**Background**
Our customers run aluminium die casting cells. Each cell needs a floor-mounted six-axis robot arm, with a gripper, that takes the hot casting from the open die and dips it in a quench tank. The same arm must also carry much heavier tools. We build machines from our own castings. We have no machine that grinds gear teeth, and our lathes take work up to 700 mm long.

**Goals**
- Carry 150 kg on the tool flange, gripper included, at a reach of 3.20 m from the swing axis to the wrist centre.
- Swing through at least 300° in all; bend the wrist at least 115° each way.
- Reach top speeds of at least 80°/s in the three arm axes and 100°/s in the three wrist axes.
- Hold castings of up to 25 kg, and keep hold when air or power fails.
- Return the gripper to the same spot within 2 mm.
- Know its position after a power cut, without a reference run.
- Stop and hold every axis when power fails. With 24 V present, a fitter must be able to free each axis singly by hand.

**Constraints**
- 1,500 a year, at a factory cost of at most €32,000 without the controller cabinet.
- At most 1,600 kg complete, for the customers' lifting gear.
- Existing floor plates: eight M24, at 262 mm fore and aft by 312 mm to each side of the swing axis, and at 329 by 258 mm.
- Tool flange to ISO 9409-1-160.
- A separate cabinet supplies motor current, 24 V and signals; the plant supplies air at 6 bar. All connect at the rear of the foot.
- Release agent, quench water and metal dust fall on the arm daily. None may reach drives or electrics, and water must not stand.

## Design

**What 150 kg at 3.20 m does to the shoulder**

The shoulder lies 320 mm ahead of the swing axis and 780 mm above the floor. A lower arm of 1,280 mm, an elbow offset of 200 mm and a forearm of 1,592.5 mm follow. With the lower arm at its 85° limit, the wrist centre reaches 320 + 1,275 + 1,605 = 3,200 mm.

The payload at the flange, 200 mm further out, then loads the shoulder with 150 × 9.81 × 3.08 = 4.5 kN m. With the arm's own weight I estimate 13.1 kN m. This load case shapes the robot.

**A spring takes two thirds of the load**

Without help, the shoulder needs a drive rated 13.1 kN m. A 24 N m motor on a 295:1 reducer gives 24 × 295 × 0.85 = 6.0 kN m. A counterweight for the missing 7.1 kN m, on a 0.7 m lever, would weigh 1,030 kg and break the 1,600 kg limit.

So a can with three nested coil springs rocks at the rear of the frame and pulls on the lower arm, 220 mm from the shoulder axis. From upright to 85° the rod draws out 234 mm, and the pull rises from about 23 to 40 kN. On a lever of 215 mm that makes about 8.5 kN m. The drive keeps 4.6 kN m at full reach and an estimated 5.3 at worst. The chromed 60 mm rod is weakest at its 24 mm thread relief: 40,000 / 452 = 88 MPa.

**One beam beside the forearm**

A forked lower arm would hold the elbow on both sides, but its second limb would stand where the elbow motor and cables are. I use one hollow beam on the right. The forearm, wrist and payload, about 5 kN, twist it on a lever of about 0.23 m. Between its openings, the closed section with 11 mm walls carries that at about 1 MPa; bending and the openings' edges are still to be worked out.

Base, frame, lower arm and arm housing are ductile iron, sand-cast round cores and then milled. Extender and wrist housing are aluminium, since their weight acts far out. The extender's neck, 178 mm outside and 158 inside, sees about 2.4 kN m at rest: 2.4 × 10⁶ / 210,000 = 11 MPa.

**Torque and speed, axis by axis**

Swing, shoulder and elbow share one 5 kW motor type, which serves the cost aim. Each has a bought cycloidal reducer whose own bearings carry the joint.

- Swing: 12.2 kN m at peak. On an estimated 3,800 kg m² it could reach 100°/s in about 0.5 s, if the peak torque lasts to full speed.
- Shoulder: 6.0 kN m rated, 17 at peak, where the drive's current limit holds it to spare the stops.
- Elbow: 6.0 kN m rated, against an estimated 4.7 with the forearm level. Its peak is held at 15.9.
- Roll and bend: 1,310 N m rated. The payload at the flange asks 150 × 9.81 × 0.2 = 294 N m.
- Turn: 590 N m rated, through a compact cycloidal reducer.

Shoulder and elbow run closest to their motors' limit: with 295:1, 81°/s needs 3,980 of 4,000 rpm. A ratio of 266:1 would allow 90°/s, but its 5.4 kN m would leave the shoulder only 0.1 for a tool whose centre lies ahead of the flange, and 270 mm ask 0.4.

**The same gears twice**

Cables must pass axes 4 and 5. Hollow reducers would allow that, but the cost aim speaks against two more bought units. Three spur stages set the motor beside the cable way and give 149.8:1. One set of six gear patterns serves both axes, so each is made 3,000 times a year.

We cannot grind teeth, so the gears are hobbed and carburised, with 0.12 to 0.15 mm of backlash a mesh to allow for distortion in the quench. As hobbed, that is 6.2 minutes of arc at the axis, or 1.4 mm at the jaws, 0.78 m away.

**A forearm that fits the lathe**

Axis 4 turns in two taper roller bearings about 415 mm apart. Tube and shaft in one piece would be 908 mm long. I split them into a 525 mm iron tube and a 467 mm steel spindle, shrunk in and held by twelve M10. The extender is a third turned piece.

The wrist's fork is 214 mm wide, so the 200 mm tool flange passes each cheek with 7 mm to spare. Rubber blocks stop the bend at 132°.

**Cables that twist**

The harness rises through the hollow swing reducer, climbs inside the lower arm, loops over the elbow and runs through the forearm tube. On the swing axis 390 mm of it takes 170°, or 436° a metre; the signal pairs allow 500. Motor 6's leads have only 87 mm for 130°, or 1,494° a metre, so they are loose PTFE cores, which allow 2,100.

**Keeping water out**

Stainless panels shed the spray. Gaskets close the wrist's cable room, the cap of motor 6 and the room for the boards; sealant closes the gear covers. The frame's tub and the forearm tube have drains. In the tub, the cable guide's rim stands 23 mm above the floor.

**Grip and power cuts**

A bought air gripper presses with 1,250 N a jaw. At a friction of 0.2 it holds 2 × 0.2 × 1,250 = 500 N, against a casting's 245 N. Check valves trap the air, and a bistable valve stays as it was.

Each motor has a spring-applied brake. Six buttons under a rubber membrane lift them singly. A board with a battery counts the turns of the motors' resolvers.

**Assembly and service**

1. Bolt the swing reducer to the base and the frame to the reducer; add the shoulder reducer and two motors.
2. Hang the lower arm. Close the balancer in a press and pin it in, while a jack through the open hatch holds its piston against the springs.
3. Build the arm housing on a bench, with tube, gears and motors, and bolt it on. Then add extender and wrist.
4. Draw in the harness, fit boards and covers, then the rail, tool and panels.

Each gearbox has its own oil plugs. To free the balancer, the hatch comes off and the jack goes back in.

**Check against the brief**

The model still lacks three changes named below: jaws that close behind an edge of the casting, larger rubber stops and a collar over the cable guide.

- Reach of 3.20 m: met, 3,200 mm at the 85° limit.
- Payload of 150 kg: to be tested. Real tools have their centre ahead of the flange, and each 100 mm adds 0.15 kN m. By estimate, a centre 270 mm out asks 5.3 + 0.4 = 5.7 kN m of the shoulder and 4.7 + 0.4 = 5.1 of the elbow, and both are rated 6.0. That leaves the shoulder only 0.3 to spare, so both torques must be measured on the first arm.
- Travel: met, 340° of swing (300° asked) and 130° of bend each way (115° asked). Beyond about 120° of bend the gripper's post can meet the cable rail as axis 4 rolls, so the controller bars those poses.
- Speed: met as top speeds, 81°/s or more in the arm (80 asked) and 120°/s or more in the wrist (100 asked). Rated torque holds only to 2,000 rpm; at 3,980 rpm, 5 kW leave the shoulder 3.0 kN m, against 4.6 at full reach. The motor's overload curve must cover the gap, or the motor must grow.
- Holding 25 kg: missed in a hard stop, and otherwise to be tested. At rest the grip has twice the force needed if the friction is 0.2; real castings, emergency stops and air leakage must show the rest. If the swing brakes from top speed at its peak torque, a casting 4 m out pulls with about 500 N, as much as friction holds, so before release the jaws must be shaped to close behind an edge of it and not rely on friction. Which edge each type of casting offers, and with it the jaws' shape and stroke, has to be worked out from the customers' castings; each type may need its own pair.
- Return within 2 mm: to be tested. Gear play is the weak spot: with axis 4's own 1.4 mm at right angles, it comes to 2.0 mm as hobbed, and by estimate to 1.1 mm after a usual quench. Hobbing with less play could jam a mesh that distorts more.
- Position after a power cut: not yet shown. The battery keeps the count, but the boards' draw on its 7.2 Ah has to be worked out.
- Release by hand: met, with a button for each axis.
- Stopping and holding without power: to be tested, as the brakes' torque is not yet fixed. The shoulder's must hold about 5,700 / 295 = 19 N m. Stopping a moving arm takes more, and that sum is still to be done.
- Mass: met, 1,370 kg by estimate, of 1,600 allowed.
- Floor plates, tool flange and rear connections: met, with eight 30 mm holes at the given places, M12 on 160 mm, and all sockets at the foot's rear.
- Water and dust: to be tested. The cable guide's open top needs a collar, or water can follow the harness to the sockets.
- Cost: not costed. Shared motors, shared gears and hobbed teeth serve it; a priced parts list must show whether it keeps to €32,000.
- 1,500 a year: to be tested. The five largest castings need an estimated 16 h of milling a robot, or 24,000 h a year: at least four machines in three shifts.

Two more weak spots remain. At the drives' peak torque the nitrile stops would see about 27 MPa on average in the shoulder, over 100 in the elbow and 16 in the bend, and more at their narrow noses. Rubber blocks usually bear a few MPa, so these must be made larger, and then need a crash test. The frame's deck under motor 1 and the can's front wall are thick, so the first castings must be cut open to look for voids.

design.py (build123d, millimetres) builds the pieces and their assembly, and ends with product, the parts list, where each made piece names the folder of its shop programs. Its other words: bodies: what moves as one, the first standing still; joins: how the copies of a body hold; joints: a tree, each at 0 in the pose drawn; loops: pins that close a linkage; couples: gears, screws, belts and cables; springs: their two ends; order: each copy with the way it comes from, and how far; show: about six seconds of the product at work; stands: false if it is held, hung or bolted down; mounted: what a wall, door or bench holds; yearly: how many are made in a year; spec: the ratings, loads, sizes and flows of such a product; turn: leaves its place by turning; drives: what moves each axis; tools: tool points with their payload; harnesses: wires and cables with their ends, holds and runs, cut to length. Part 1 of 5:

FILE: design.py
"""Six-axis foundry robot, 150 kg at 3.20 m, with its splash panels, cable rail and gripper."""

import math
from functools import cache
from typing import NamedTuple

from build123d import *

# Each link has its own frame: x forward, y to the robot's left, z up when all axes stand at zero.

# ---------------------------------------------------------------- axes
SHOULDER = (320, 780)
LOWER_ARM = 1280
ELBOW_OFFSET = 200
FOREARM = 1592.5
WRIST_TO_FLANGE = 200
POSE = {"swing": 0, "shoulder": -43, "elbow": 63.5, "roll": 4, "bend": -113, "turn": 0}
RANGE = {"swing": (-170, 170), "shoulder": (-65, 85), "elbow": (-180, 70), "roll": (-300, 300), "bend": (-130, 130), "turn": (-360, 360)}
SPEED = {"swing": 100, "shoulder": 81, "elbow": 81, "roll": 170, "bend": 120, "turn": 190}

# ---------------------------------------------------------------- fits and screws
LEAD_IN = 0.8
EDGE_BREAK = 0.3  # turned or brushed off the cut edges that a hand meets, where a piece is too large to be tumbled
EDGE_ROUND = 0.2  # the radius that the brush leaves where a cut runs out on a slant
SLIP = 0.04  # off a pilot's diameter
PRESS = 0.04  # interference of a small ground seat, or of a bearing's outer ring
GEAR_GRIP, SHRINK = 0.06, 0.1  # of a wheel on its shaft, and of the spindle in the tube
LINER_GRIP, WARM_GRIP = 0.06, 0.09  # of a liner and of a large bearing cup; in aluminium both are still tight at 80 degrees C
WIDE_SLIP = 0.14  # off a large pilot that goes into a milled or turned seat
BEARING_GRIP = 0.01  # k5 on a small journal
TUBE_GRIP = 0.08  # r6 on the tube's journal
PITCH = {3: 0.5, 4: 0.7, 5: 0.8, 6: 1, 8: 1.25, 10: 1.5, 12: 1.75, 16: 2, 20: 1.5, 27: 2}
CLEARANCE = {3: 3.4, 4: 4.5, 5: 5.5, 6: 6.6, 8: 9, 10: 11, 12: 13.5, 16: 17.5}
CAP_HEAD = {3: (5.5, 2.5), 4: (7, 3), 5: (8.5, 4), 6: (10, 5), 8: (13, 6), 10: (16, 8), 12: (18, 10), 16: (24, 14)}  # ISO 4762
BUTTON_HEAD = {5: (9.5, 2.75, 3), 6: (10.5, 3.3, 4), 10: (17.5, 5.5, 6)}  # ISO 7380
DOWEL = (10, 20)  # ISO 2338
DOWEL_HOLE = 12  # its depth; a diamond pin fills both holes, so that their floors shut it in
# Beside a pilot or a round dowel stands a diamond pin: it sets the angle, and gives 0.2 each way toward the other fit
DIAMOND_SLIP, DIAMOND_LAND, DIAMOND_WAIST = 0.06, 1.5, 0.7  # off the head's diameter, the width of its two lands, and its share of the diameter across them
DIAMOND_SUNK = 0.3  # its shank ends under the joint face
DIAMOND_SIZES = {"Diamond pin": (10, 10), "Spindle pin": (12, 10), "Tool dowel": (12, 12)}  # shank and head; the spindle's flange is reamed through, and shuts in the wider shank
WASHER, DECK_WASHER, SHOULDER_WASHER = (13, 24, 2.5), (13, 20, 2), (17, 25, 3)  # hardened, on machined faces
SPOT_FACE = (26, 2)  # diameter, depth under the cast skin
GASKET, SQUEEZED = 2, 1.6
CORD = 3  # O-rings, in face grooves
GROOVE = (4, 2.4)
TOOLING = 8  # holes that hold a casting on its fixture and drain it


class Holes(NamedTuple):
    """Like holes; each place is a mouth with z pointing out of the metal. end: cone, flat or through."""

    places: tuple
    d: float
    depth: float
    end: str = "through"
    thread: float = 0
    reamed: bool = False

    def moved(self, by):
        return self._replace(places=tuple(by * p for p in self.places))

    def from_below(self):
        return self._replace(places=tuple(p * Pos(0, 0, -self.depth) * Rot(180, 0, 0) for p in self.places))


class Bolts(NamedTuple):
    """Like screws; each place lies in the joint face with z toward the head. wall: tapped right through so much."""

    places: tuple
    m: int
    length: float
    grip: float
    wall: float = 0
    button: bool = False
    washer: tuple = ()

    def moved(self, by):
        return self._replace(places=tuple(by * p for p in self.places))

    def heads(self, above=0):
        return tuple(p * Pos(0, 0, self.grip + above) for p in self.places)

    def packing(self):
        return self.washer[2] if self.washer else 0

    def tapped(self):
        return tapped(self.places, self.m, self.wall or math.ceil(self.length - self.grip - self.packing() + 1.5 * PITCH[self.m]), bool(self.wall))

    def clear(self):
        return Holes(self.heads(), CLEARANCE[self.m], self.grip)

    def sunk(self, depth, d=0):
        return Holes(self.heads(depth), d or CAP_HEAD[self.m][0] + 2, depth, "flat")


class Seat(NamedTuple):
    """A machined stepped bore: (diameter, depth) from its mouth inward."""

    place: Location
    steps: tuple
    through: bool = True


def tapped(places, m, length, through=False):
    return Holes(tuple(places), m, length if through else length + math.ceil(3 * PITCH[m]), "through" if through else "cone", length)


def doweled(places, side=1):
    """Reamed holes under (1) or over (-1) the joint face in which the dowels stand."""
    return Holes(tuple(p * Rot(0 if side > 0 else 180, 0, 0) for p in places), DOWEL[0], DOWEL_HOLE, "cone", reamed=True)


def spot_faces(places, d=SPOT_FACE[0], depth=SPOT_FACE[1]):
    """Flat seats for washers and plugs; the places lie on their floors."""
    return Holes(tuple(p * Pos(0, 0, depth) for p in places), d, depth, "flat")


def zero_seats(*places):
    """Reamed seats on both sides of an axis, for the gauge that sets its zero"""
    return Holes(places, 8, 8, "cone", reamed=True)


def spot(axis, level, at=(0, 0)):
    return {"x": (level, *at), "y": (at[0], level, at[1]), "z": (*at, level)}[axis[-1]]


def facing(axis, level, at=(0, 0), turn=0):
    """A place at that level whose z points along "+x", "-y" and so on; at holds the other two coordinates."""
    across = (0, 1, 0) if axis[-1] == "x" else (1, 0, 0)
    return Location(Plane(spot(axis, level, at), across, spot(axis, -1 if axis[0] == "-" else 1))) * Rot(0, 0, turn)


def spots(axis, level, points):
    return tuple(facing(axis, level, p) for p in points)


def polar(r, angle, about=(0, 0)):
    return about[0] + r * math.cos(math.radians(angle)), about[1] + r * math.sin(math.radians(angle))


def ring(r, angles, about=(0, 0), start=0):
    angles = [start + 360 * k / angles for k in range(angles)] if isinstance(angles, int) else angles
    return [polar(r, a, about) for a in angles]


def corners(w, h, about=(0, 0)):
    return [(about[0] + a * w / 2, about[1] + b * h / 2) for a, b in ((1, 1), (-1, 1), (-1, -1), (1, -1))]


def bearing_of(a, b):
    return math.degrees(math.atan2(b[1] - a[1], b[0] - a[0]))


def aimed(place, other):
    """The place, turned about its z until x points to the other."""
    return place * Rot(0, 0, bearing_of((0, 0), tuple((place.inverse() * other).position)))


def grown(circles, by):
    return [(u, v, r + by) for u, v, r in circles]


def tangent(a, b):
    """The direction in which two circles touch the belt that runs anticlockwise from one to the other."""
    return bearing_of(a, b) - math.degrees(math.acos((a[2] - b[2]) / math.dist(a[:2], b[:2])))


# ---------------------------------------------------------------- servo motors: z = 0 on the flange, shaft toward -z
class Motor(NamedTuple):
    side: float
    length: float
    cap: float
    pilot: float
    circle: float
    screw: int
    flange: float
    shaft: float
    nose: float
    sockets: tuple  # their mouths: power and feedback
    kw: float
    top_rpm: float
    rated: float
    peak: float  # at the drive's current limit, which in axes 4 and 5 is set for the spur teeth
    kg: float

    def bolts(self):
        return Bolts(spots("+z", 0, ring(self.circle / 2, 4, start=45)), self.screw, 40 if self.screw > 8 else 25, self.flange)

    def seat(self, place, through, *neck):
        steps = ((self.pilot, 6), (self.shaft + (38 if self.screw > 8 else 8), through))
        return Seat(place, steps + neck)


MAIN_MOTOR = Motor(180, 270, 60, 130, 200, 12, 20, 32, 40, spots("+x", 93, ((22, 240), (-22, 240))), 5, 4000, 24, 75, 24)
ROLL_MOTOR = Motor(130, 260, 64, 80, 145, 8, 12, 28, 15, spots("+z", 236, ((78, 13), (78, -13))), 2, 4400, 9.5, 19, 10)
BEND_MOTOR = Motor(130, 200, 40, 80, 145, 8, 12, 28, 15, spots("+x", 68, ((28, 80), (-28, 80))), 2, 4400, 9.5, 19, 10)
TURN_MOTOR = Motor(110, 210, 0, 80, 130, 8, 14, 19, 30, spots("+z", 211, ((16, -18), (16, 18))), 1.2, 5000, 5.7, 16, 7)
LAND, LAND_ARMS, LAND_HIGH = 94, (158, 18), 2  # the machined face under the seal and the four screws of motors 4 and 5


# ---------------------------------------------------------------- cycloidal reducers: z = 0 on the case's joint face, output toward +z
class Reducer(NamedTuple):
    flange_d: float
    body_d: float
    front: float
    back: float
    out_d: float
    out: float
    spigot: float
    bore: float
    case_bolts: Bolts
    out_bolts: Bolts
    dowel: tuple
    motor: Motor
    motor_face: float
    ratio: float
    kg: float

    def dowels(self):
        return spots("+z", self.out, [self.dowel])


SPIGOT = 6
MOTOR_1_AT = (-20, 166)
# Eighteen screws go all round axis 1: two of them stand inside the cheek, and two are sunk under motor 1
DECK_RING = 180
DECK_BOLTS, CHEEK_BOLTS, SUNK_BOLTS = (Bolts(spots("+z", 130, ring(DECK_RING, angles)), 12, length, grip, washer=DECK_WASHER)
                                       for angles, length, grip in (((29, 40, 51, 62, 135, *range(198, 343, 18)), 80, 56), ((168.5, 178.5), 80, 56), ((81, 113), 65, 40)))
SWING_GEAR = Reducer(520, 440, 122, 10, 404, 130, 160, 120, Bolts(spots("+z", 0, ring(240, 12, start=15)), 16, 60, 35),
                     DECK_BOLTS, (DECK_RING, 0), MAIN_MOTOR, 192, 191.35, 100)
SHOULDER_GEAR = Reducer(395, 335, 65, 60, 300, 70, 160, 0, Bolts(spots("+z", 0, ring(183, 24, start=7.5)), 12, 55, 35),
                        Bolts(spots("+z", 70, [polar(r, a + b) for a in (30, 150, 270) for r, row in ((128, (-20, -7, 7, 20)), (102, (-16, 0, 16))) for b in row]), 16, 55, 28, washer=SHOULDER_WASHER),
                        polar(120, 210), MAIN_MOTOR, -120, 295, 90)
ELBOW_GEAR = Reducer(325, 270, 55, 50, 250, 60, 130, 0, Bolts(spots("+z", 0, ring(150, 20, start=9)), 12, 50, 30),
                     Bolts(spots("+z", 60, ring(110, 24, start=7.5)), 12, 50, 25, washer=WASHER), polar(85, 90), MAIN_MOTOR, -100, 295, 52)
TURN_GEAR = Reducer(194, 152, 36, 62, 136, 40, 40, 0, Bolts(spots("+z", 0, ring(87, 12, start=15)), 8, 30, 18),
                    Bolts(spots("+z", 40, ring(37, 9)), 10, 25, 8), polar(58, 20), TURN_MOTOR, -62, 121, 11)
SWING_SEAL = (130, 160, 12)  # in the floor of gearbox 1; it runs on the carrier's centre tube, and keeps the oil out of the cables' bore
TURN_PLUG, TURN_PLUG_PITCH = (10, 8), 1  # DIN 906; two of them, flush in the case's rim, fill and drain gearbox 6
TURN_PORTS = Holes(tuple(Rot(0, 0, a) * facing("+x", TURN_GEAR.flange_d / 2, (0, TURN_GEAR.case_bolts.grip / 2)) for a in (90, 270)), TURN_PLUG[0], 30, thread=TURN_PLUG[1] + 2)
BASE_TOP = 200
SWING_AT = facing("+z", BASE_TOP)
SHOULDER_AT = facing("-y", -35)  # about axis 2
ELBOW_AT = facing("-y", -70)  # about axis 3
TURN_AT = facing("+x", 135)
TO_SHOULDER = Pos(SHOULDER[0], 0, SHOULDER[1])
TO_ELBOW = Pos(0, 0, LOWER_ARM)
ELBOW = (0, -ELBOW_OFFSET)  # axis 3 in the arm housing, whose origin lies on axis 4
UNDER_TUBE = Pos(0, 0, -ELBOW_OFFSET)

# ---------------------------------------------------------------- spur trains of axes 4 and 5: z = 0 on the gear case's floor
PINION_TEETH = 17
STAGES = ((2.5, 86), (2, 80), (1.25, 107))  # module and the wheel's teeth, from the output back to the motor
CENTRES = [m * (z + PINION_TEETH) / 2 for m, z in STAGES]
SPUR_RATIO = math.prod(z / PINION_TEETH for m, z in STAGES)
# Growth of 0.1%, 0.1 out of round and 0.02 of centre error take 0.145, 0.12 and 0.11 of it at the worst; a usual quench leaves 0.08 in each mesh,
# or 3.4 minutes of arc at the axis. Nothing is adjusted. The last mesh bears 1165 MPa at rated torque, of 1500 for good, and 1650 in an emergency stop, of 2400.
BACKLASH = {2.5: 0.15, 2: 0.13, 1.25: 0.12}  # of a mesh as hobbed, by module; half comes off each gear
CASE_DEPTH = 73
OUTPUT_WHEEL, MIDDLE_WHEEL, INPUT_WHEEL = (3, 47), (50, 70), (4, 22)  # from and to
SPLINE = (45, 40.2)  # the slow pinion's teeth run on as stubs that carry the middle wheel: major and minor diameter
FAST_SEAT, PINION_SHANK = 28, 18
PINION_SPAN = (-70, 2, 24)  # shank's end, start and end of the teeth
KEY = (8, 7, 16)  # DIN 6885 A
KEY_SUNK = 4
SLEEVE = (45, 39, 112)  # outside, bore, length
SMALL_BEARING = (25, 47, 15)  # 32005
HUB_BEARING = (90, 125, 23)  # 32918
TUBE_BEARING = (160, 220, 38)  # 32932
EYE_BEARING = (40, 80, 28)  # BS2-2208-2RS
HUB_SEAL, TUBE_SEAL, NECK_SEAL, SLEEVE_SEAL = (90, 115, 9), (190, 220, 15), (150, 180, 15), (45, 62, 8)
WHEEL_CIRCLE = 35
WHEEL_RING, WHEEL_PINS = ring(WHEEL_CIRCLE, [a for a in range(0, 360, 36) if a % 180]), ring(WHEEL_CIRCLE, 2)
WHEEL_DOWEL, HUB_DOWEL = (12, 35), (12, 85)  # ISO 8734; either pair takes the peak torque without the screws
DOWEL_GRIP, IN_SPINDLE, IN_TILT = 0.015, 17, 19  # m6; each is pressed to the floor of its hole
WHEEL_DOWEL_HOLE = WHEEL_DOWEL[0] + 0.05  # E8: the output wheel slides onto its two dowels
LINER = 56  # in aluminium, the countershafts' cups sit in plain steel liners
SHIM = 0.5  # DIN 988, chosen by measure to set each pair of taper bearings
SHAFT_SHIM, HUB_SHIM = (37, 47, SHIM), (90, 110, SHIM)


def shaft_seats(case, centres, d=LINER, cover=False):
    """The seats of the countershafts' liners or cups, in the case's floor or in its cover."""
    deep, mouth = (SMALL_BEARING[2] + SHIM, Pos(0, 0, CASE_DEPTH) * Rot(180, 0, 0)) if cover else (SMALL_BEARING[2], Pos())
    return [Seat(case * Pos(*centre) * mouth, ((d, deep), (40, deep + 1.5)), False) for centre in centres[:2]]


# ---------------------------------------------------------------- base
FOOT_HOLES = ((262, 312), (329, 258))  # pairs for M24
FOOT_R, FOOT_HIGH, SOLE = 48, 45, 5
BASE_SKIN = ((0, 0), (335, 0), (333, 50, 15), (300, 150, 20), (272, 185, 8), (270, 196), (261, 196), (260, BASE_TOP), (0, BASE_TOP))
BASE_ROOM = ((0, -1), (250, -1), (249, 8), (215, 8), (215, 26), (317, 26, 6), (317, 48, 10), (276, 130, 10), (250, 162, 6), (205, 162), (205, 188), (0, 188))
TUNNEL = (-627, 300, 180, 14)  # rear end, width, height, wall
STOP_RADIUS, STOP_PIN = 300, (40, 215, 400)  # diameter, from, to; in a crash it bends to spare the castings, and is renewed
SOCKET_Z = 90
POWER_SOCKET, SIGNAL_SOCKET, USER_SOCKET, AIR_SOCKET = (0, SOCKET_Z), (-85, SOCKET_Z), (85, SOCKET_Z + 22), (85, SOCKET_Z - 25)
SOCKET_PLATE, SOCKET_WALL, TUNNEL_MOUTH = (280, 168, 10), 4, (230, 120, 15)
PLATE_BOLTS = Bolts(spots("-x", TUNNEL[0], [(y, SOCKET_Z + z) for y in (-120, 0, 120) for z in (-74, 74)]), 6, 16, SQUEEZED + SOCKET_WALL)
SOCKET_BOLTS = Bolts(spots("-x", TUNNEL[0] - PLATE_BOLTS.grip, corners(103, 32, POWER_SOCKET) + corners(28, 28, SIGNAL_SOCKET) + corners(28, 28, USER_SOCKET)), 4, 8, 4, SOCKET_WALL)
EARTH_FACE, EARTH_AT, EARTH_LUG = -612, (-55, 44), (24, 20)  # milled and masked; its screw goes in without thread locker, on a serrated washer
EARTH_BOLT = Bolts(spots("-x", EARTH_FACE, [EARTH_AT]), 6, 12, 1, washer=(6.4, 11, 0.7))
FLOOR_BOLTS = Bolts(spots("-z", 8, ring(232, 6, start=30)), 6, 10, 2, button=True)

# ---------------------------------------------------------------- frame
DECK = BASE_TOP + SWING_GEAR.out
SKIRT_R, TUB_FLOOR, TUB_RIM = 230, 372, 445
TUB = ((240, 130, 110), (-130, 190, 110), (-190, -310, 110), (240, -310, 110))
CHEEK = (-25, 66)
FRAME_WALL = 13
CHEEK_SIDE = ((215, 365), (335, 440, 30), (465, 610, 20), (420, 900), (165, 925), (85, 900, 60), (-150, 765, 120), (-338, 728, 30), (-338, 445, 30), (-215, 365))
CHEEK_ROOM = ((245, 400, 10), (326, 451, 20), (432, 590, 8), (300, 560, 120), (150, 630, 100), (98, 750, 60), (92, 852, 12), (122, 862, 12), (140, 903, 10), (88, 886, 60), (-146, 752, 100), (-324, 716, 18), (-324, 452, 18), (-235, 400, 10))
SHOULDER_RING = ((0, -35), (199, -35), (200, -30), (215, -30, 6), (215, 85, 20), (206, 110, 8), (192, 110, 4), (186, 72, 10), (0, 72))
RIGHT_WALL = (-424, -392)
EAR_BOSSES = spots("-y", RIGHT_WALL[0] - 4, [(-305, 560), (-325, 505), (-280, 505)])  # for fork-lift pockets
MOTOR_1 = facing("+z", BASE_TOP + SWING_GEAR.motor_face, MOTOR_1_AT)
MOTOR_1_PAD = (170, 170, 12)
MOTOR_2 = facing("+y", 85, SHOULDER, 90)
SHOULDER_FLOOR = 48  # of the reducer's room, behind motor 2
POCKET_AT, POCKET, LID_SIZE, POCKET_FACE = (-242, 585), (150, 230, 10), (186, 254, 16), 120  # for the boards
LID = 4
PARTITION = (-88, -75)  # shuts the boards' room off from the cable arch
POCKET_BOLTS = Bolts(spots("+y", POCKET_FACE, corners(168, 220, POCKET_AT) + ring(84, 2, POCKET_AT)), 6, 16, SQUEEZED + LID)
CALIBRATION_PLUG = Bolts(spots("+z", 1045, [(332, 55)]), 12, 16, 0)  # keeps the calibration pin's thread clean
PIN_BOLT = Bolts(spots("+x", STOP_RADIUS + STOP_PIN[0] / 2, [(0, 368)]), 10, 40, 17, STOP_PIN[0])

# ---------------------------------------------------------------- boards and battery, on the pocket's lid: z = 0 on its inner face
LID_AT = facing("-y", POCKET_FACE + SQUEEZED, POCKET_AT)
BOARD, BOARD_GAP = 1.6, 10
MEASURING_BOARD, MEASURING_AT = (130, 100), (0, -15)
BRAKE_BOARD, BRAKE_AT = (130, 56), (0, 75)
BOARD_EDGE = 5
BUTTONS = [(18 * k - 45, -12) for k in range(6)]
MEASURING_PLUGS = [*((-48, 15 * k - 36) for k in range(6)), (44, -39), (42, 41), (28, -42)]
BRAKE_PLUGS = ((-46, 16), (45, 16))
BUS_PINS = ["+24V", "BUS_A", "PTC0", "GND", "BUS_B", "PTC6"]
BRAKE_PINS = [*(f"BRAKE{axis}" for axis in range(1, 7)), "GND", "GND"]
BRAKE_SUPPLY_PINS = ["+24V_BRAKE", "RELEASE", "GND", "GND"]
BATTERY, BATTERY_AT = (70, 36, 20), (0, -91)
BOARD_POSTS = [p for size, at in ((MEASURING_BOARD, MEASURING_AT), (BRAKE_BOARD, BRAKE_AT)) for p in corners(size[0] - 2 * BOARD_EDGE, size[1] - 2 * BOARD_EDGE, at)]
BOARD_BOLTS = Bolts(spots("+z", BOARD_GAP, BOARD_POSTS), 3, 6, BOARD)
BATTERY_BOLTS = Bolts(spots("+z", 0, ring(42, 2, BATTERY_AT)), 4, 6, 2, LID)
GUARD_AT = (0, BRAKE_AT[1] - BUTTONS[0][1])
GUARD, GUARD_SCREWS, GUARD_GAP, MEMBRANE = (138, 30, 4), 62, 0.8, 1
GUARD_BOLTS = Bolts(spots("-z", -LID, ring(GUARD_SCREWS, 2, GUARD_AT)), 4, 8, GUARD_GAP + 3, LID)


def feedback_pins(axis):
    """Resolver, thermistor and brake of one motor; the six thermistors lie in series."""
    return [f"SIN{axis}", f"COS{axis}", "EXC", f"PTC{axis - 1}", f"BRAKE{axis}", "REF", "REF", "REF", f"PTC{axis}", "GND"]


# ---------------------------------------------------------------- balancer: origin between its trunnions, x toward the eye
BALANCER_Y = -194
TRUNNION = (-385, 635)
CRANK = 220
CRANK_AT = polar(CRANK, bearing_of(SHOULDER, TRUNNION))  # the springs are longest with the lower arm upright
CAN_R, CAN_BORE, CAN_REAR, CAN_FRONT, CAN_FLANGE = 160, 148, -160, 385, 185
SPRING_WALL = CAN_FRONT - 20
CAN_LUG = 130
BOSS_FACE, EAR_GAP, EAR = 180, 2, 48
TRUNNION_BUSH, ROD_BUSH = (50, 55, 25), (60, 65, 40)
ROD, EYE_NECK, EYE_R, EYE_WIDE, STUD = 60, 92, 52, 44, (27, 33)
PISTON_TO_EYE = 632
# Wire, outside, active coils, free length, hand; together 23 kN with the lower arm upright, and 40 kN or 8.5 kN m at 85 degrees
SPRINGS = {"outer": (25, 285, 6.5, 785, "right"), "middle": (20, 228, 8.75, 845, "left"), "inner": (17, 176, 10.75, 765, "right")}
SEAT_STEP = 5  # each spring is centred on a step of its own, on the piston and in the front wall
SET_BACK = {name: k * SEAT_STEP for k, name in enumerate(reversed(SPRINGS))}
GUIDE_PILOT, GUIDE_FLANGE, GUIDE_END = 108, 16, 230
END_BOLTS = Bolts(spots("-x", CAN_REAR, ring(167, 8, start=22.5)), 12, 35, 12)
# The can is shut: a wiper on the rod, sealant under guide and end plate, a gasket under the hatch. It breathes through a membrane, and a plug drains it
HATCH, HATCH_WAY = (170, 3), 110
HATCH_BOLTS = Bolts(spots("-x", CAN_REAR - 12, ring(70, 4)), 8, 16, SQUEEZED + HATCH[1], 12)
WIPER = (ROD, 70, 7)
VENT, VENT_AT = (12, 10, 17, 8), facing("-x", CAN_REAR - END_BOLTS.grip - HATCH_BOLTS.grip, (0, 42))
CAN_DRAIN = facing("-x", CAN_REAR - END_BOLTS.grip, (0, 11 - CAN_BORE))
GUIDE_BOLTS = Bolts(spots("+x", CAN_FRONT, ring(84, 4, start=45)), 10, 30, GUIDE_FLANGE, CAN_FRONT - SPRING_WALL)
PISTON_BOLTS = Bolts(spots("-x", -PISTON_TO_EYE, ring(18, 4)), 12, 45, 22)
EAR_FACES = (facing("+y", BALANCER_Y + BOSS_FACE + EAR_GAP + EAR, TRUNNION), facing("-y", BALANCER_Y - BOSS_FACE - EAR_GAP - EAR, TRUNNION))
PIN_FLANGE = (88, 8)
FLANGE_BOLTS = Bolts(spots("+z", 0, ring(35, 4, start=45)), 8, 20, PIN_FLANGE[1])
FORK_GAP, FORK_EAR = 52, 28
EYE_SEAL = (50, 72, 8)  # runs on the spacer, and keeps it in the eye while that goes into the fork
FORK_FACE = facing("-y", BALANCER_Y - FORK_GAP / 2 - FORK_EAR, CRANK_AT)

# ---------------------------------------------------------------- lower arm
ARM_INNER, ARM_PARTING, ARM_WALL = -135, -225, 11
ARM_ROWS = ((-45, -100, 146, -328), (60, -138, 200, -330), (200, -132, 247, -330), (330, -110, 239, -330), (700, -133, 199, -330),
            (1020, -160, 168, -328), (1150, -160, 156, -308), (1270, -147, 145, -292))  # z, rear, front, outer face
SHOULDER_CUP, ELBOW_CUP = (163, -336), (158, -302)  # radius, rim
OVALS, OVAL = ((30, 589), (9, 827)), (100, 78)
CAP_SPOTS, CAP = corners(152, 150, OVALS[0]), (32, 12)
# Each damper has its nose toward the lug that meets it, and its back against a cast block, which takes the blow
DAMPER, DAMPER_BACK, DAMPER_PLATE = (46, 36, 18), 9, 3
SHOULDER_DAMPER = 60  # its height: 7 MPa under the resting arm, 27 at the drive's peak torque
STOP_BED, STOP_LUG = ARM_INNER + 20, (212, 270)  # the frame's lugs span these radii, and so cover the dampers
STOP_TOP = STOP_BED + SHOULDER_DAMPER
TO_DAMPER_SCREW = Pos(0, DAMPER_BACK - DAMPER[1] / 2)
SHOULDER_DAMPERS = tuple(facing("+y", STOP_BED, polar(244, a), turn - a) * TO_DAMPER_SCREW for a, turn in ((57, 0), (89, 180)))
ELBOW_STOP = (250, 276)
ELBOW_DAMPERS = tuple(facing("+y", ARM_INNER + 2, polar(192, a, (0, LOWER_ARM)), turn - a) * TO_DAMPER_SCREW for a, turn in zip(ELBOW_STOP, (0, 180)))
DAMPER_SLEEVE = (6.4, 10)  # the screw clamps through it
SHOULDER_DAMPER_BOLTS = Bolts(SHOULDER_DAMPERS, 6, 75, SHOULDER_DAMPER + DAMPER_PLATE)
ELBOW_DAMPER_BOLTS = Bolts(ELBOW_DAMPERS, 6, 30, DAMPER[2] + DAMPER_PLATE, button=True)
SYNC_PAD, SYNC_PAD_D = facing("+y", STOP_TOP + 14, polar(262, 78)), 34
ELBOW_ZERO = facing("+y", ARM_INNER, polar(245, 290, (0, LOWER_ARM)))
DRESS_PADS, DRESS_FACE = ((46, 985), (80, 985), (45, 505), (75, 505), (128, 700)), -336
DRESS_RECESSES, RECESS_FLOOR = (((10, 1021), (12, 986)), ((112, 1034), (114, 999)), ((43, 248), (37, 219)), ((125, 220), (119, 191))), -325

# ---------------------------------------------------------------- arm housing
BARREL_R, BARREL_FRONT = 130, 197
# The tube's bearing runs in 150 g of lithium EP2 grease between two lip seals. A nipple feeds the room behind it, and old grease leaves by a plug in front of it
CUP_FLOOR, GREASE_FLOOR, BARREL_WALL = 57, 65, 83  # depths from the barrel's front
NIPPLE, NIPPLE_AT = 6, Rot(30, 0, 0) * facing("+z", BARREL_R + 3, (BARREL_FRONT - (CUP_FLOOR + GREASE_FLOOR) / 2, 0))
RELIEF_PLUG, RELIEF_AT = (8, 10), facing("-z", -BARREL_R - 3, (BARREL_FRONT - 21, 0))
ROLL_FLOOR = -270
CASE_JOINT, ROLL_CEILING = -335, ROLL_FLOOR - CASE_DEPTH
COVER_BACK = -392
LINER_BOSS = 72
MOTOR_4_AT = (205, -12)
SLOW_AT = polar(CENTRES[0], 48)
SPAN = math.dist(SLOW_AT, MOTOR_4_AT)
FAST_AT = polar(CENTRES[1], bearing_of(SLOW_AT, MOTOR_4_AT) + math.degrees(math.acos((CENTRES[1] ** 2 + SPAN**2 - CENTRES[2] ** 2) / (2 * CENTRES[1] * SPAN))), SLOW_AT)
GEAR_CASE = ((0, 0, 132), (*MOTOR_4_AT, 52), (*FAST_AT, 92), (*SLOW_AT, 108))
MOTOR_3 = facing("+y", 30, ELBOW)
MOTOR_WALL = 50
MOTOR_4 = facing("+x", ROLL_FLOOR + MOTOR_WALL, MOTOR_4_AT, -90)
CASE_BOLTS = Bolts(spots("-x", CASE_JOINT, [p for (u, v, r), angles in zip(GEAR_CASE, ((155, 195, 235, 280), (290, 350), (15, 60), (90, 135))) for p in ring(r - 9, angles, (u, v))]), 8, 25, 12)
CASE_DOWELS = spots("-x", CASE_JOINT, [polar(123, 215), polar(83, 38, FAST_AT)])
SWEEP = (218, -106)  # the elbow's dampers pass inside this radius, beyond this y
ELBOW_LUGS = ((-7, 22), (48, 63))  # they meet these just beyond the working range
HOUSING_LUGS = (((-120, -85), (-109, -99), (-98, -112)), ((-112, 95), (-98, 111), (-82, 126)), ((45, -139), (65, -132), (85, -125), (105, -118)))  # their holes, for the fixture
CABLE_ARM_BOLTS = Bolts(spots("+y", 150, [(-142, -98), (-122, -98)]), 6, 16, 6)

# ---------------------------------------------------------------- tube and extender
TUBE_HUB, TUBE_END, EXTENDER_END = 110, 635, 1060
ARM_FLANGE, ARM_PILOT = 120, 160
ARM_NECK, NECK_BLEND = 89, 4  # the radius behind each flange's turned back, and the blend between them
BULKHEAD = (973, 980)  # shuts the wrist off from the tube
SPINDLE = (100, 50, 95, 195)  # outside, bore, shrink seat, front end
SPINDLE_FLANGE = (146, 16)
SPINDLE_RING = spots("-x", TUBE_HUB, ring(62, 14))
SPINDLE_BOLTS, SPINDLE_PINS = Bolts(SPINDLE_RING[1:7] + SPINDLE_RING[8:], 10, 35, SPINDLE_FLANGE[1]), SPINDLE_RING[::7]
ARM_RING = ring(105, [a + b for a in (50, 130, 230, 310) for b in (-14, 0, 14)])
TUBE_BOLTS = Bolts(spots("-x", TUBE_END, ARM_RING), 12, 50, 26, washer=WASHER)
WRIST_BOLTS = Bolts(spots("-x", EXTENDER_END, ARM_RING), 12, 45, 21, washer=WASHER)
ARM_DOWELS = tuple(facing("-x", x, (105, 0)) for x in (TUBE_END, EXTENDER_END))
WINDOW = ((452, 20, 20), (420, 46, 25), (315, 44, 25), (262, 0, 18), (315, -44, 25), (420, -46, 25), (452, -20, 20))
WINDOW_FACE, WINDOW_RIM = 84, (9, 2.5)  # the rim's width and height
DIMPLE_AT, DIMPLE_FLOOR = (535, 0), 84
WINDOW_BOLTS = Bolts(spots("+y", WINDOW_FACE, [(438, 14), (438, -14), (284, 0)]), 5, 10, 3, 14, True)
TO_WRIST = Pos(FOREARM, 0, 0)

# ---------------------------------------------------------------- wrist: origin where axes 4, 5 and 6 meet
WRIST_REAR = EXTENDER_END - FOREARM
FORK, LEFT_FACE, RIGHT_FACE, BEND_FLOOR = 107, 140, -168, -137  # flange and tool disc pass 7 mm inside each cheek
HUB_FACE, HUB_BOSS = 100, 130  # the boss round each seal
THROAT = -213
LEFT_CHEEK = ((0, 0, 124), (-410, 0, 100))
RIGHT_CHEEK = ((0, 0, 152), (-345, 0, 85))
CROWN, CROWN_SWELL = 188, ((5, 0, 90), (-100, 0, 70))  # the cable cover's crown widens over the hub
BEND_SHAFTS = [(-sum(CENTRES[: k + 1]), 0) for k in range(3)]
MOTOR_5 = facing("+y", BEND_FLOOR + MOTOR_WALL, BEND_SHAFTS[2], 180)
LEFT_BOLTS = Bolts(spots("+y", LEFT_FACE, [(x, k * z) for x, z in ((90, 65), (-85, 106), (-288, 94), (-465, 67)) for k in (1, -1)]), 8, 25, 12)
RIGHT_BOLTS = Bolts(spots("-y", RIGHT_FACE, ring(138, range(-88, 89, 22)) + ring(71, range(120, 241, 30), RIGHT_CHEEK[1])
                          + [(x, k * (140.5 + x * 0.198)) for x in range(-50, -331, -56) for k in (1, -1)]), 8, 35, 20)
RIGHT_DOWELS = spots("-y", RIGHT_FACE, [polar(138, 11), (-302, -81)])
RIGHT_TOP, COVER_PAD = -232, (-232, 0)
CROWN_HOLES = (((-133, 35), (-133, -35)), ((-97, 42), (-97, -42)))
# At either end of axis 5 two dampers on the tilt housing meet a wedge on each cheek: 12 kN each at the drive's peak torque
WRIST_STOP, WEDGE_FACE = RANGE["bend"][1] + 2, 80
DAMPER_ARM, DAMPER_BED, DAMPER_REST = 108, 78, 58  # along axis 6, the face that they lie on, and that behind their backs
WRIST_DAMPER_BOLTS = Bolts(tuple(Rot(side, 0, 0) * facing("+y", DAMPER_BED, (DAMPER_ARM, 0), turn) * Pos(0, DAMPER_REST + DAMPER_BACK) for side in (0, 180) for turn in (0, 180)),
                           6, 30, DAMPER[2] + DAMPER_PLATE, button=True)
TILT_SIDE, TILT_BODY, TILT_REAR, TILT_CAP = 96, 150, -95, -168
HUB_SEAT = TILT_SIDE - 4
ROLL_WHEEL_BOLTS = Bolts(spots("-x", ROLL_FLOOR - OUTPUT_WHEEL[0], WHEEL_RING), 12, 40, 24)
BEND_WHEEL_BOLTS = Bolts(spots("-y", -HUB_SEAT, WHEEL_RING), 12, 90, 72)
ROLL_PINS, BEND_PINS = spots("-x", ROLL_FLOOR - OUTPUT_WHEEL[0], WHEEL_PINS), spots("-y", -HUB_SEAT, WHEEL_PINS)
HUB_BOLTS = Bolts(spots("+y", HUB_SEAT, ring(36, 6)), 8, 65, 49)
CAP_BOLTS = Bolts(spots("-x", TILT_REAR, [(y, z) for y in (-67.5, 67.5) for z in (-35, 35)]), 5, 20, 10)
LUG_BOLT = Bolts(spots("+x", TURN_AT.position.X - 4, [(35, -112)]), 10, 12, 0)  # keeps the calibration pin's thread clean
# Tool flange to ISO 9409-1-160: Ø200, M12 on Ø160, recess Ø100 H8, dowel hole Ø12 H7
FLANGE_D, FLANGE_CIRCLE, FLANGE_RECESS = 200, 160, (100, 6)

# ---------------------------------------------------------------- gripper, rail, elbow box and splash panels
TOOL_DISC = (FLANGE_D, 24)
POST, POST_END, POST_MITRE = (70, 6, 9), 775, 40  # side, wall, corner
HEAD_PLATE, HEAD_AT = (140, 220, 12), (737, 0)
TOOL_BOLTS = Bolts(spots("+x", WRIST_TO_FLANGE, ring(FLANGE_CIRCLE / 2, 6, start=30)), 12, 30, 11)
GRIPPER_FACE = -POST[0] / 2 - HEAD_PLATE[2]
GRIPPER, JAW_AT, JAW_STROKE = (114, 260, 80), 95, 30
GRIPPER_BOLTS = Bolts(spots("+y", GRIPPER_FACE, corners(76, 116, HEAD_AT)), 10, 30, HEAD_PLATE[2])
HOSE_CLAMPS = spots("+y", POST[0] / 2, [(382, 0), (596, 0)])
CLAMP_BOLTS = Bolts(spots("+z", 0, ring(22, (90, 270))), 6, 55, 49, POST[1])
POST_PLATE, POST_PLATE_AT = (28, 52, 3), (311, 0)
POST_PLATE_BOLTS = Bolts(spots("+y", POST[0] / 2, ring(17, (90, 270), POST_PLATE_AT)), 6, 10, 4, POST[1])
RAIL, RAIL_Y = (40, 2, 4), 115
RAIL_TIP = (185, 212)  # cranked outward too, so that the wrist rolls past it with 18 mm to spare
RAIL_LINE = (*((x, RAIL_Y, 190) for x in (0, 1015)), *((x, *RAIL_TIP) for x in (1060, 1320)))
RAIL_FACE = RAIL_Y + RAIL[0] / 2
RAIL_PADS = ((35, 108, 58, 152), (-139, -103, 75, 152))  # front and rear: from and to in x and z
RAIL_BOLTS = Bolts(spots("+y", RAIL_FACE, [(69, 136), (-121, 136)]), 10, 25, 12)
SPARE_BOLTS = Bolts(spots("+y", RAIL_FACE, [(48, 97), (48, 72)]), 8, 12, 0)  # keep two spare threads clean
STANDOFF = 60
BRACKET_FACE, BRACKET = 88, 6
BRACKET_POSTS = spots("+y", BRACKET_FACE - STANDOFF, [(72, -336), (-72, -336)])
HOOD_AT, HOOD = (-6, -362), (100, 94)
HOOD_POSTS = spots("+y", BRACKET_FACE + BRACKET, corners(72, 34, HOOD_AT))
BOX_BOLTS = (Bolts(BRACKET_POSTS, 10, 20, BRACKET, button=True).moved(Pos(0, STANDOFF, 0)), Bolts(HOOD_POSTS, 6, 12, 2, button=True).moved(Pos(0, STANDOFF, 0)))
COUPLING_AT = facing("+y", BRACKET_FACE + BRACKET, (70, -432))
FEED_THROUGH = facing("+x", HOOD_AT[0] + HOOD[0] / 2, (125, HOOD_AT[1]))
VALVE, VALVE_AT = (76, 32, 56), (-66, 186)
VALVE_BOLTS = Bolts(spots("+y", RAIL_FACE, ring(24, 2, (VALVE_AT[0], 170))), 5, 20, RAIL_BOLTS.grip)
HOSE_WAY, AIR_INLET, AIR_BOSS = 645, 722, (22, 8)
PANEL, PANEL_FACE, PANEL_TOP, PANEL_FOOT, SEAM = 3, 378, 922, 345, 10
STRAP = (80, 10)
FRONT_PANEL_BOLTS = Bolts(spots("+y", PANEL_FACE, [(SEAM + 20, z) for z in (874, 697, 532, 383)]), 8, 12, PANEL, STRAP[1])
REAR_PANEL_BOLTS = Bolts(spots("+y", PANEL_FACE, [(SEAM - 20, z) for z in (885, 782, 532)]), 8, 12, PANEL, STRAP[1])
STRAP_BOLTS = Bolts(spots("+y", CHEEK[1], corners(44, 60, (SEAM, 775))), 10, 20, STRAP[1], FRAME_WALL)
FAR_POSTS = spots("-y", RIGHT_WALL[0], [(-350, 560), (-150, 445), (190, 500)])
FAR_BOLTS = Bolts(FAR_POSTS, 10, 16, PANEL, button=True).moved(Pos(0, -STANDOFF, 0))
SHELF_BOLTS = Bolts(spots("-x", -338, [(8, 500), (42, 500)]), 6, 12, PANEL, 14, True)


# ---------------------------------------------------------------- cable clips, grommets and plugs
class Clip(NamedTuple):
    """A clip round a bundle at a point; up is the way its screw's head looks, post the boss under it."""

    name: str
    at: tuple
    along: tuple
    up: tuple
    post: float

    def place(self):
        return Location(Plane(self.at, Vector(self.along).cross(Vector(self.up)), self.up))

    def foot(self):
        r = CLIP_SIZES[self.name] / 2 + CLIP_BAND
        return self.place() * Pos(r + 7, 0, -r)


CLIP_BAND, CLIP_WIDE, CLIP_TAB = 2.8, 15, 2.2
CLIP_SIZES = {"Base clip": 29, "Motor clip": 24, "Arm clip": 31, "Conduit clip": 48, "Tube clip": 16, "Wrist clip": 5}
CLIPS = {
    "base": [Clip("Base clip", (-385, 0, SOCKET_Z), (1, 0, 0), (0, 0, 1), 48)],
    "frame": [Clip("Base clip", (115, 10, 490), (1, 0, 0), (0, -1, 0), 30), Clip("Motor clip", (225, 120, 482), (0, 1, 0), (0, 0, 1), 72), Clip("Arm clip", (200, -368, 535), (0, 0, -1), (0, 1, 0), 20)],
    "lower arm": [Clip("Arm clip", (25, -255, 115), (0, 0, -1), (0, -1, 0), 110), Clip("Arm clip", (10, -280, 589), (0, 0, -1), (0, 1, 0), 27),
                  Clip("Arm clip", (-9, -280, 827), (0, 0, -1), (0, 1, 0), 27), Clip("Arm clip", (0, -250, 1200), (0, 0, -1), (0, -1, 0), 84)],
    "arm housing": [Clip("Conduit clip", (180, -20, 170), (0, -1, 0), (0, 0, 1), 24), Clip("Conduit clip", (138, 172, 0), (0, 0, -1), (0, 1, 0), 22),
                    Clip("Tube clip", (-305, 165, -172), (-1, 0, 0), (0, 0, -1), 92)],
    "tube": [Clip("Motor clip", (365, 0, 0), (1, 0, 0), (0, 1, 0), 8)],  # wider than the cables, which twist through it
    "wrist": [Clip("Wrist clip", (-394, 145, z), (z / 20, 0, 0), (0, 1, 0), 6) for z in (20, -20)],
}
OIL_WAYS = ring(125, (215, 285))  # down through the carrier of axis 1
PLUGS = {
    "frame": spots("+y", 90, ring(141, (90, 270), SHOULDER)) + spots("+z", DECK + 58, OIL_WAYS),
    "arm housing": spots("+y", 22, ring(122, (0, 180), ELBOW)),
    "gear cover": spots("-x", COVER_BACK, [(-30, -75), (70, 160)]),
    "wrist gear cover": spots("-y", RIGHT_TOP, [(-72, -28), (-272, 0)]),
}
PLUG = (20, 14, 25, 4)  # DIN 908 M20 x 1.5: thread, length, collar, its height
PLUG_FACE = 28
# Plugged holes through which a straight driver reaches the base's clip and the two screws inside the cheek
ACCESS = {"base": spots("+z", TUNNEL[2] - SPOT_FACE[1], [tuple(CLIPS["base"][0].foot().position)[:2]]), "frame": spots("+z", 772, [tuple(p.position)[:2] for p in CHEEK_BOLTS.places])}
GROMMET = (40, 16, 50, 4)  # hole, length in it, flange, its height
BOARD_GROMMET, ARM_GROMMET = facing("+x", PARTITION[1], (20, 535)), facing("+x", BULKHEAD[1])
HUB_GROMMET, HUB_GROMMET_AT, HUB_LEADS = (40, 10, 50, 3), facing("+y", 80), ((0, -6), (0, 6))  # grips the two leads of motor 6 in the tilt housing


# ================================================================ sketches and features
CUT = Mode.SUBTRACT


def plane(axis, level):
    return {"x": Plane.YZ.offset(level), "y": Plane.XZ.offset(-level), "z": Plane.XY.offset(level)}[axis]


def outline(points):
    """A face inside corners (u, v), or (u, v, radius) where they are rounded."""
    stops = []
    for k, (u, v, *radius) in enumerate(points):
        here = Vector(u, v)
        back, on = ((Vector(*points[i % len(points)][:2]) - here).normalized() for i in (k - 1, k + 1))
        if radius and radius[0]:
            half = math.acos(back.dot(on)) / 2
            leg = radius[0] / math.tan(half)
            stops.append((here + back * leg, here + (back + on).normalized() * radius[0] * (1 / math.sin(half) - 1), here + on * leg))
        else:
            stops.append((here,))
    edges = []
    for stop, following in zip(stops, stops[1:] + stops[:1]):
        if len(stop) == 3:
            edges.append(Edge.make_three_point_arc(*stop))
        if (following[0] - stop[-1]).length > 1e-6:
            edges.append(Edge.make_line(stop[-1], following[0]))
    return Face(Wire(edges))


def oblong(w, h, r=0, at=(0, 0)):
    return outline([(*p, r) for p in corners(w, h, at)])


def patch(u0, u1, v0, v1, r=0):
    return oblong(u1 - u0, v1 - v0, r, ((u0 + u1) / 2, (v0 + v1) / 2))


def disc(d, at=(0, 0)):
    return Face(Wire.make_circle(d / 2, Plane((at[0], at[1], 0))))


def octagon(side, cut, r=0):
    h = side / 2
    return outline([(*polar(math.hypot(h, h - cut), a + b * math.degrees(math.atan2(h - cut, h))), r) for a in range(0, 360, 90) for b in (-1, 1)])


def hexagon(flats):
    return outline(ring(flats / math.sqrt(3), 6))


def belt(circles):
    """The face inside a belt round circles (u, v, radius), listed anticlockwise."""
    edges = []
    for before, here, after in zip([circles[-1], *circles[:-1]], circles, [*circles[1:], circles[0]]):
        a, b = tangent(before, here), tangent(here, after)
        edges.append(Edge.make_three_point_arc(*ring(here[2], (a, a + (b - a) % 360 / 2, b), here)))
        edges.append(Edge.make_line(polar(here[2], b, here), polar(after[2], b, after)))
    return Face(Wire(edges))


def sector(r0, r1, a0, a1, about=(0, 0)):
    inner, outer = (ring(r, (a0, (a0 + a1) / 2, a1), about) for r in (r0, r1))
    return Face(Wire([Edge.make_three_point_arc(*outer), Edge.make_line(outer[2], inner[2]), Edge.make_three_point_arc(*inner[::-1]), Edge.make_line(inner[0], outer[0])]))


def strip(line, t, r):
    """The section of a bent sheet whose one face follows line; the metal lies to the left of it."""
    points = [Vector(*p) for p in line]
    ways = [(b - a).normalized() for a, b in zip(points, points[1:])]
    near, far = [], []
    for p, a, b in zip(points, [ways[0], *ways], [*ways, ways[-1]]):
        q, turn = p + Vector(-a.Y - b.Y, a.X + b.X) * (t / (1 + a.dot(b))), a.cross(b).Z
        radii = (0, 0) if abs(turn) < 1e-9 else (r + t, r) if turn > 0 else (r, r + t)
        near.append((p.X, p.Y, radii[0]))
        far.append((q.X, q.Y, radii[1]))
    return outline(near + far[::-1])


@cache
def teeth(module, count):
    """An involute gear of 20 degrees, with a gap on +x."""
    pitch, angle = module * count / 2, math.radians(20)
    base, tip, root = pitch * math.cos(angle), pitch + module, pitch - 1.25 * module

    def half_gap(r):
        at = math.acos(min(1, base / r))
        return math.degrees((math.pi * module / 2 + BACKLASH[module] / 2) / (2 * pitch) - math.tan(angle) + angle + math.tan(at) - at)

    start = math.hypot(base, max(0, pitch * math.sin(angle) - module / math.sin(angle)))
    flank = [start + (tip - start) * f for f in (0, 0.4, 1)]
    floor, knee = (math.degrees(f * module / root) for f in ((0.12, 0.47) if count < 30 else (0.08, 0.345)))
    knee_r = root + (0.16 if count < 30 else 0.1) * module
    edges = []
    for k in range(count):
        gap, following = 360 * k / count, 360 * (k + 1) / count
        rise = [polar(root, gap + floor), polar(knee_r, gap + knee), *(polar(r, gap + half_gap(r)) for r in flank)]
        fall = [*(polar(r, following - half_gap(r)) for r in flank[::-1]), polar(knee_r, following - knee), polar(root, following - floor)]
        edges += [Edge.make_spline(rise), Edge.make_line(rise[-1], fall[0]), Edge.make_spline(fall), Edge.make_line(fall[-1], polar(root, following + floor))]
    return Face(Wire(edges))

def slab(axis, faces, a, b, mode=Mode.ADD, edge=0):
    """Extrudes sketches from level a to level b; edge rounds the end at b."""
    faces = [plane(axis, a) * f for f in (faces if isinstance(faces, list) else [faces])]
    if not edge:
        return extrude(faces, abs(b - a), dir=spot(axis, math.copysign(1, b - a)), mode=mode)
    with BuildPart() as pad:
        extrude(faces, abs(b - a), dir=spot(axis, math.copysign(1, b - a)))
        fillet(pad.edges().group_by(Axis((0, 0, 0), spot(axis, b - a)))[-1], edge)
    return add(pad.part, mode=mode)


def blend(axis, sections, mode=Mode.ADD, ruled=True, edge=0):
    """Lofts through (level, sketch); edge rounds the creases at all levels but the first."""
    with BuildPart() as shape:
        loft([plane(axis, level) * face for level, face in sections], ruled=ruled)
        if edge:
            k = "xyz".index(axis)
            fillet([e for e in shape.edges() if any(abs(tuple(e @ 0.5)[k] - level) < 1e-3 for level, face in sections[1:])], edge)
    return add(shape.part, mode=mode)


def turned(axis, profile, at=(0, 0), mode=Mode.ADD):
    """Revolves (radius, level) about an axis."""
    origin, along = spot(axis, 0, at), Vector(spot(axis, 1))
    across = Vector(0, 0, -1) if axis != "z" else Vector(-1, 0, 0)
    return revolve(Plane(origin, across, across.cross(along)) * outline(profile), Axis(origin, along), mode=mode)


def stepped(*steps, lead=LEAD_IN):
    """Half of a shaft or bore from (diameter, from, to), with a lead-in at each end: positive on a shaft, negative in a bore."""
    points = [(d / 2, s) for d, a, b in steps for s in (a, b)]
    (r0, s0), (r1, s1), size = points[0], points[-1], abs(lead)
    return [(r0 - lead, s0), (r0, s0 + size), *points[1:-1], (r1, s1 - size), (r1 - lead, s1)]


def section(outside, inside=None):
    return [*outside, *(inside[::-1] if inside else [(0, outside[-1][1]), (0, outside[0][1])])]


def cutter(profile):
    return Solid.revolve(Plane.XZ * outline(profile), 360, Axis.Z)


def drill(*sets):
    tools = []
    for h in sets:
        r = (h.d - PITCH[h.d] if h.thread and h.thread < h.depth else h.d) / 2
        wall = [(h.d / 2, 0), (h.d / 2, -h.thread), (r, -h.thread)] if r < h.d / 2 else [(r, 0)]
        tool = cutter([(0, 0), *wall, (r, -h.depth), (0, -h.depth - (0.6 * r if h.end == "cone" else 0))])
        tools += [tool.moved(p) for p in h.places]
    add(tools, mode=CUT)


def bore(*seats):
    for place, steps, through in seats:
        wall = [(d / 2, -z) for (d, depth), above in zip(steps, (LEAD_IN, *(s[1] for s in steps))) for z in (above, depth)]
        add(cutter([(0, 0), (steps[0][0] / 2 + LEAD_IN, 0), *wall, (0, -steps[-1][1])]).moved(place), mode=CUT)


def break_rim(body, axis, level):
    """Breaks the outer edge of the flat face at that level."""
    flats = [f for f in body.faces().filter_by(plane(axis, level)) if abs(tuple(f.center())["xyz".index(axis)] - level) < 1e-3]
    chamfer(max(flats, key=lambda f: f.area).outer_wire().edges(), EDGE_BREAK)


def screw_pockets(body, sunk, *holes):
    """Sinks the pockets for a cover's screws, rounds their mouths, and drills its other holes."""
    drill(sunk)
    fillet(body.edges(Select.NEW), EDGE_ROUND)
    drill(*holes)


def brushed(blank, t):
    """A sheet of that thickness, with its outline's edges broken on both faces."""
    with BuildPart() as sheet:
        add(blank)
        across = sheet.edges().filter_by(lambda e: abs(e.length - t) < 1e-3)
        mouths = [e for f in sheet.faces() for hole in f.inner_wires() for e in hole.edges()]
        cut = [f for f in sheet.faces() if any(e in across for e in f.edges())]
        chamfer([e for f in cut for e in f.edges() if e not in across and e not in mouths], EDGE_BREAK)
    return sheet.part


def bosses(places, d, length):
    """Drafted bosses whose tops lie at the places."""
    add([cutter([(0, 0), (d / 2, 0), (d / 2 + length * 0.04, -length), (0, -length)]).moved(p) for p in places])


def clip_posts(link):
    for clip in CLIPS[link]:
        if clip.post:
            bosses([clip.foot()], 16, clip.post)


def clip_bolts(link):
    return Bolts(tuple(c.foot() for c in CLIPS[link]), 6, 12, CLIP_TAB)


def eased(rows, count):
    """Rows at even steps, on curves through the given ones that never overshoot them."""
    rates = [[(v - u) / (b[0] - a[0]) for u, v in zip(a, b)] for a, b in zip(rows, rows[1:])]
    slopes = [rates[0], *([2 * p * q / (p + q) if p * q > 0 else 0 for p, q in zip(a, b)] for a, b in zip(rates, rates[1:])), rates[-1]]
    out = []
    for i in range(count):
        s = rows[0][0] + (rows[-1][0] - rows[0][0]) * i / (count - 1)
        k = max(j for j in range(len(rows) - 1) if rows[j][0] <= s)
        h = rows[k + 1][0] - rows[k][0]
        t = (s - rows[k][0]) / h
        out.append([(1 + 2 * t) * (1 - t) ** 2 * a + t * (1 - t) ** 2 * h * p + t * t * (3 - 2 * t) * b + t * t * (t - 1) * h * q
                    for a, b, p, q in zip(rows[k], rows[k + 1], slopes[k], slopes[k + 1])])
    return out


def motor_flange(motor, at=(0, 0), more=0):
    return Pos(*at) * octagon(motor.side + 2 * more, motor.side / 16 + more / 2, 4)


def motor_land():
    return (disc(LAND) + [Rot(0, 0, a) * oblong(*LAND_ARMS, LAND_ARMS[1] / 2) for a in (45, 135)]).face()


class Gasket(NamedTuple):
    """A flat gasket on the joint face at that place, between two outlines of rounded corners"""

    place: Location
    outside: list
    inside: list
    bolts: Bolts

    def holes(self):
        return [tuple(round(v, 3) for v in (self.place.inverse() * p).position)[:2] for p in self.bolts.places]

    def seated(self):
        return self.place * Pos(0, 0, (SQUEEZED - GASKET) / 2)


def rounded(w, h, r):
    return [(*p, r) for p in corners(w, h)]


def tapered(front, rear):
    """The rounded corners of a belt round two circles on the x axis."""
    slope = math.asin((front[2] - rear[2]) / (front[0] - rear[0]))
    return [(u + k * r, side * k * r * math.tan(math.pi / 4 + k * slope / 2), r - 0.5) for (u, v, r), k in ((front, 1), (rear, -1)) for side in (-1, 1)]


def flat_gasket(joint):
    with BuildPart() as gasket:
        slab("z", outline(joint.outside), 0, GASKET)
        slab("z", [outline(joint.inside), *(disc(CLEARANCE[joint.bolts.m], p) for p in joint.holes())], 0, GASKET, CUT)
    return gasket.part


# ================================================================ base
FEET = [[(a * x, b * y) for x, y in FOOT_HOLES] for a, b in corners(2, 2)]
BASE_SEAT = Seat(SWING_AT, ((SWING_GEAR.body_d, 12),))
ANCHOR_HOLES = Holes(spots("+z", FOOT_HIGH, [p for foot in FEET for p in foot]), 30, FOOT_HIGH)
BASE_TOOLING = Holes(spots("+z", FOOT_HIGH, corners(536, 514) + corners(436, 610) + corners(638, 430)), TOOLING, FOOT_HIGH)
BASE_PLUG_FACE = spot_faces(ACCESS["base"], PLUG_FACE)
BASE_HOLES = [Holes(spots("-z", SOLE, ring(290, (90, 270))), 25, 12, "cone", reamed=True), SWING_GEAR.case_bolts.moved(SWING_AT).tapped(),
              PLATE_BOLTS.tapped(), EARTH_BOLT.tapped(), FLOOR_BOLTS.tapped(), clip_bolts("base").tapped(),
              tapped(ACCESS["base"], PLUG[0], 18, True), zero_seats(facing("+z", 265, (-STOP_RADIUS, 0)))]
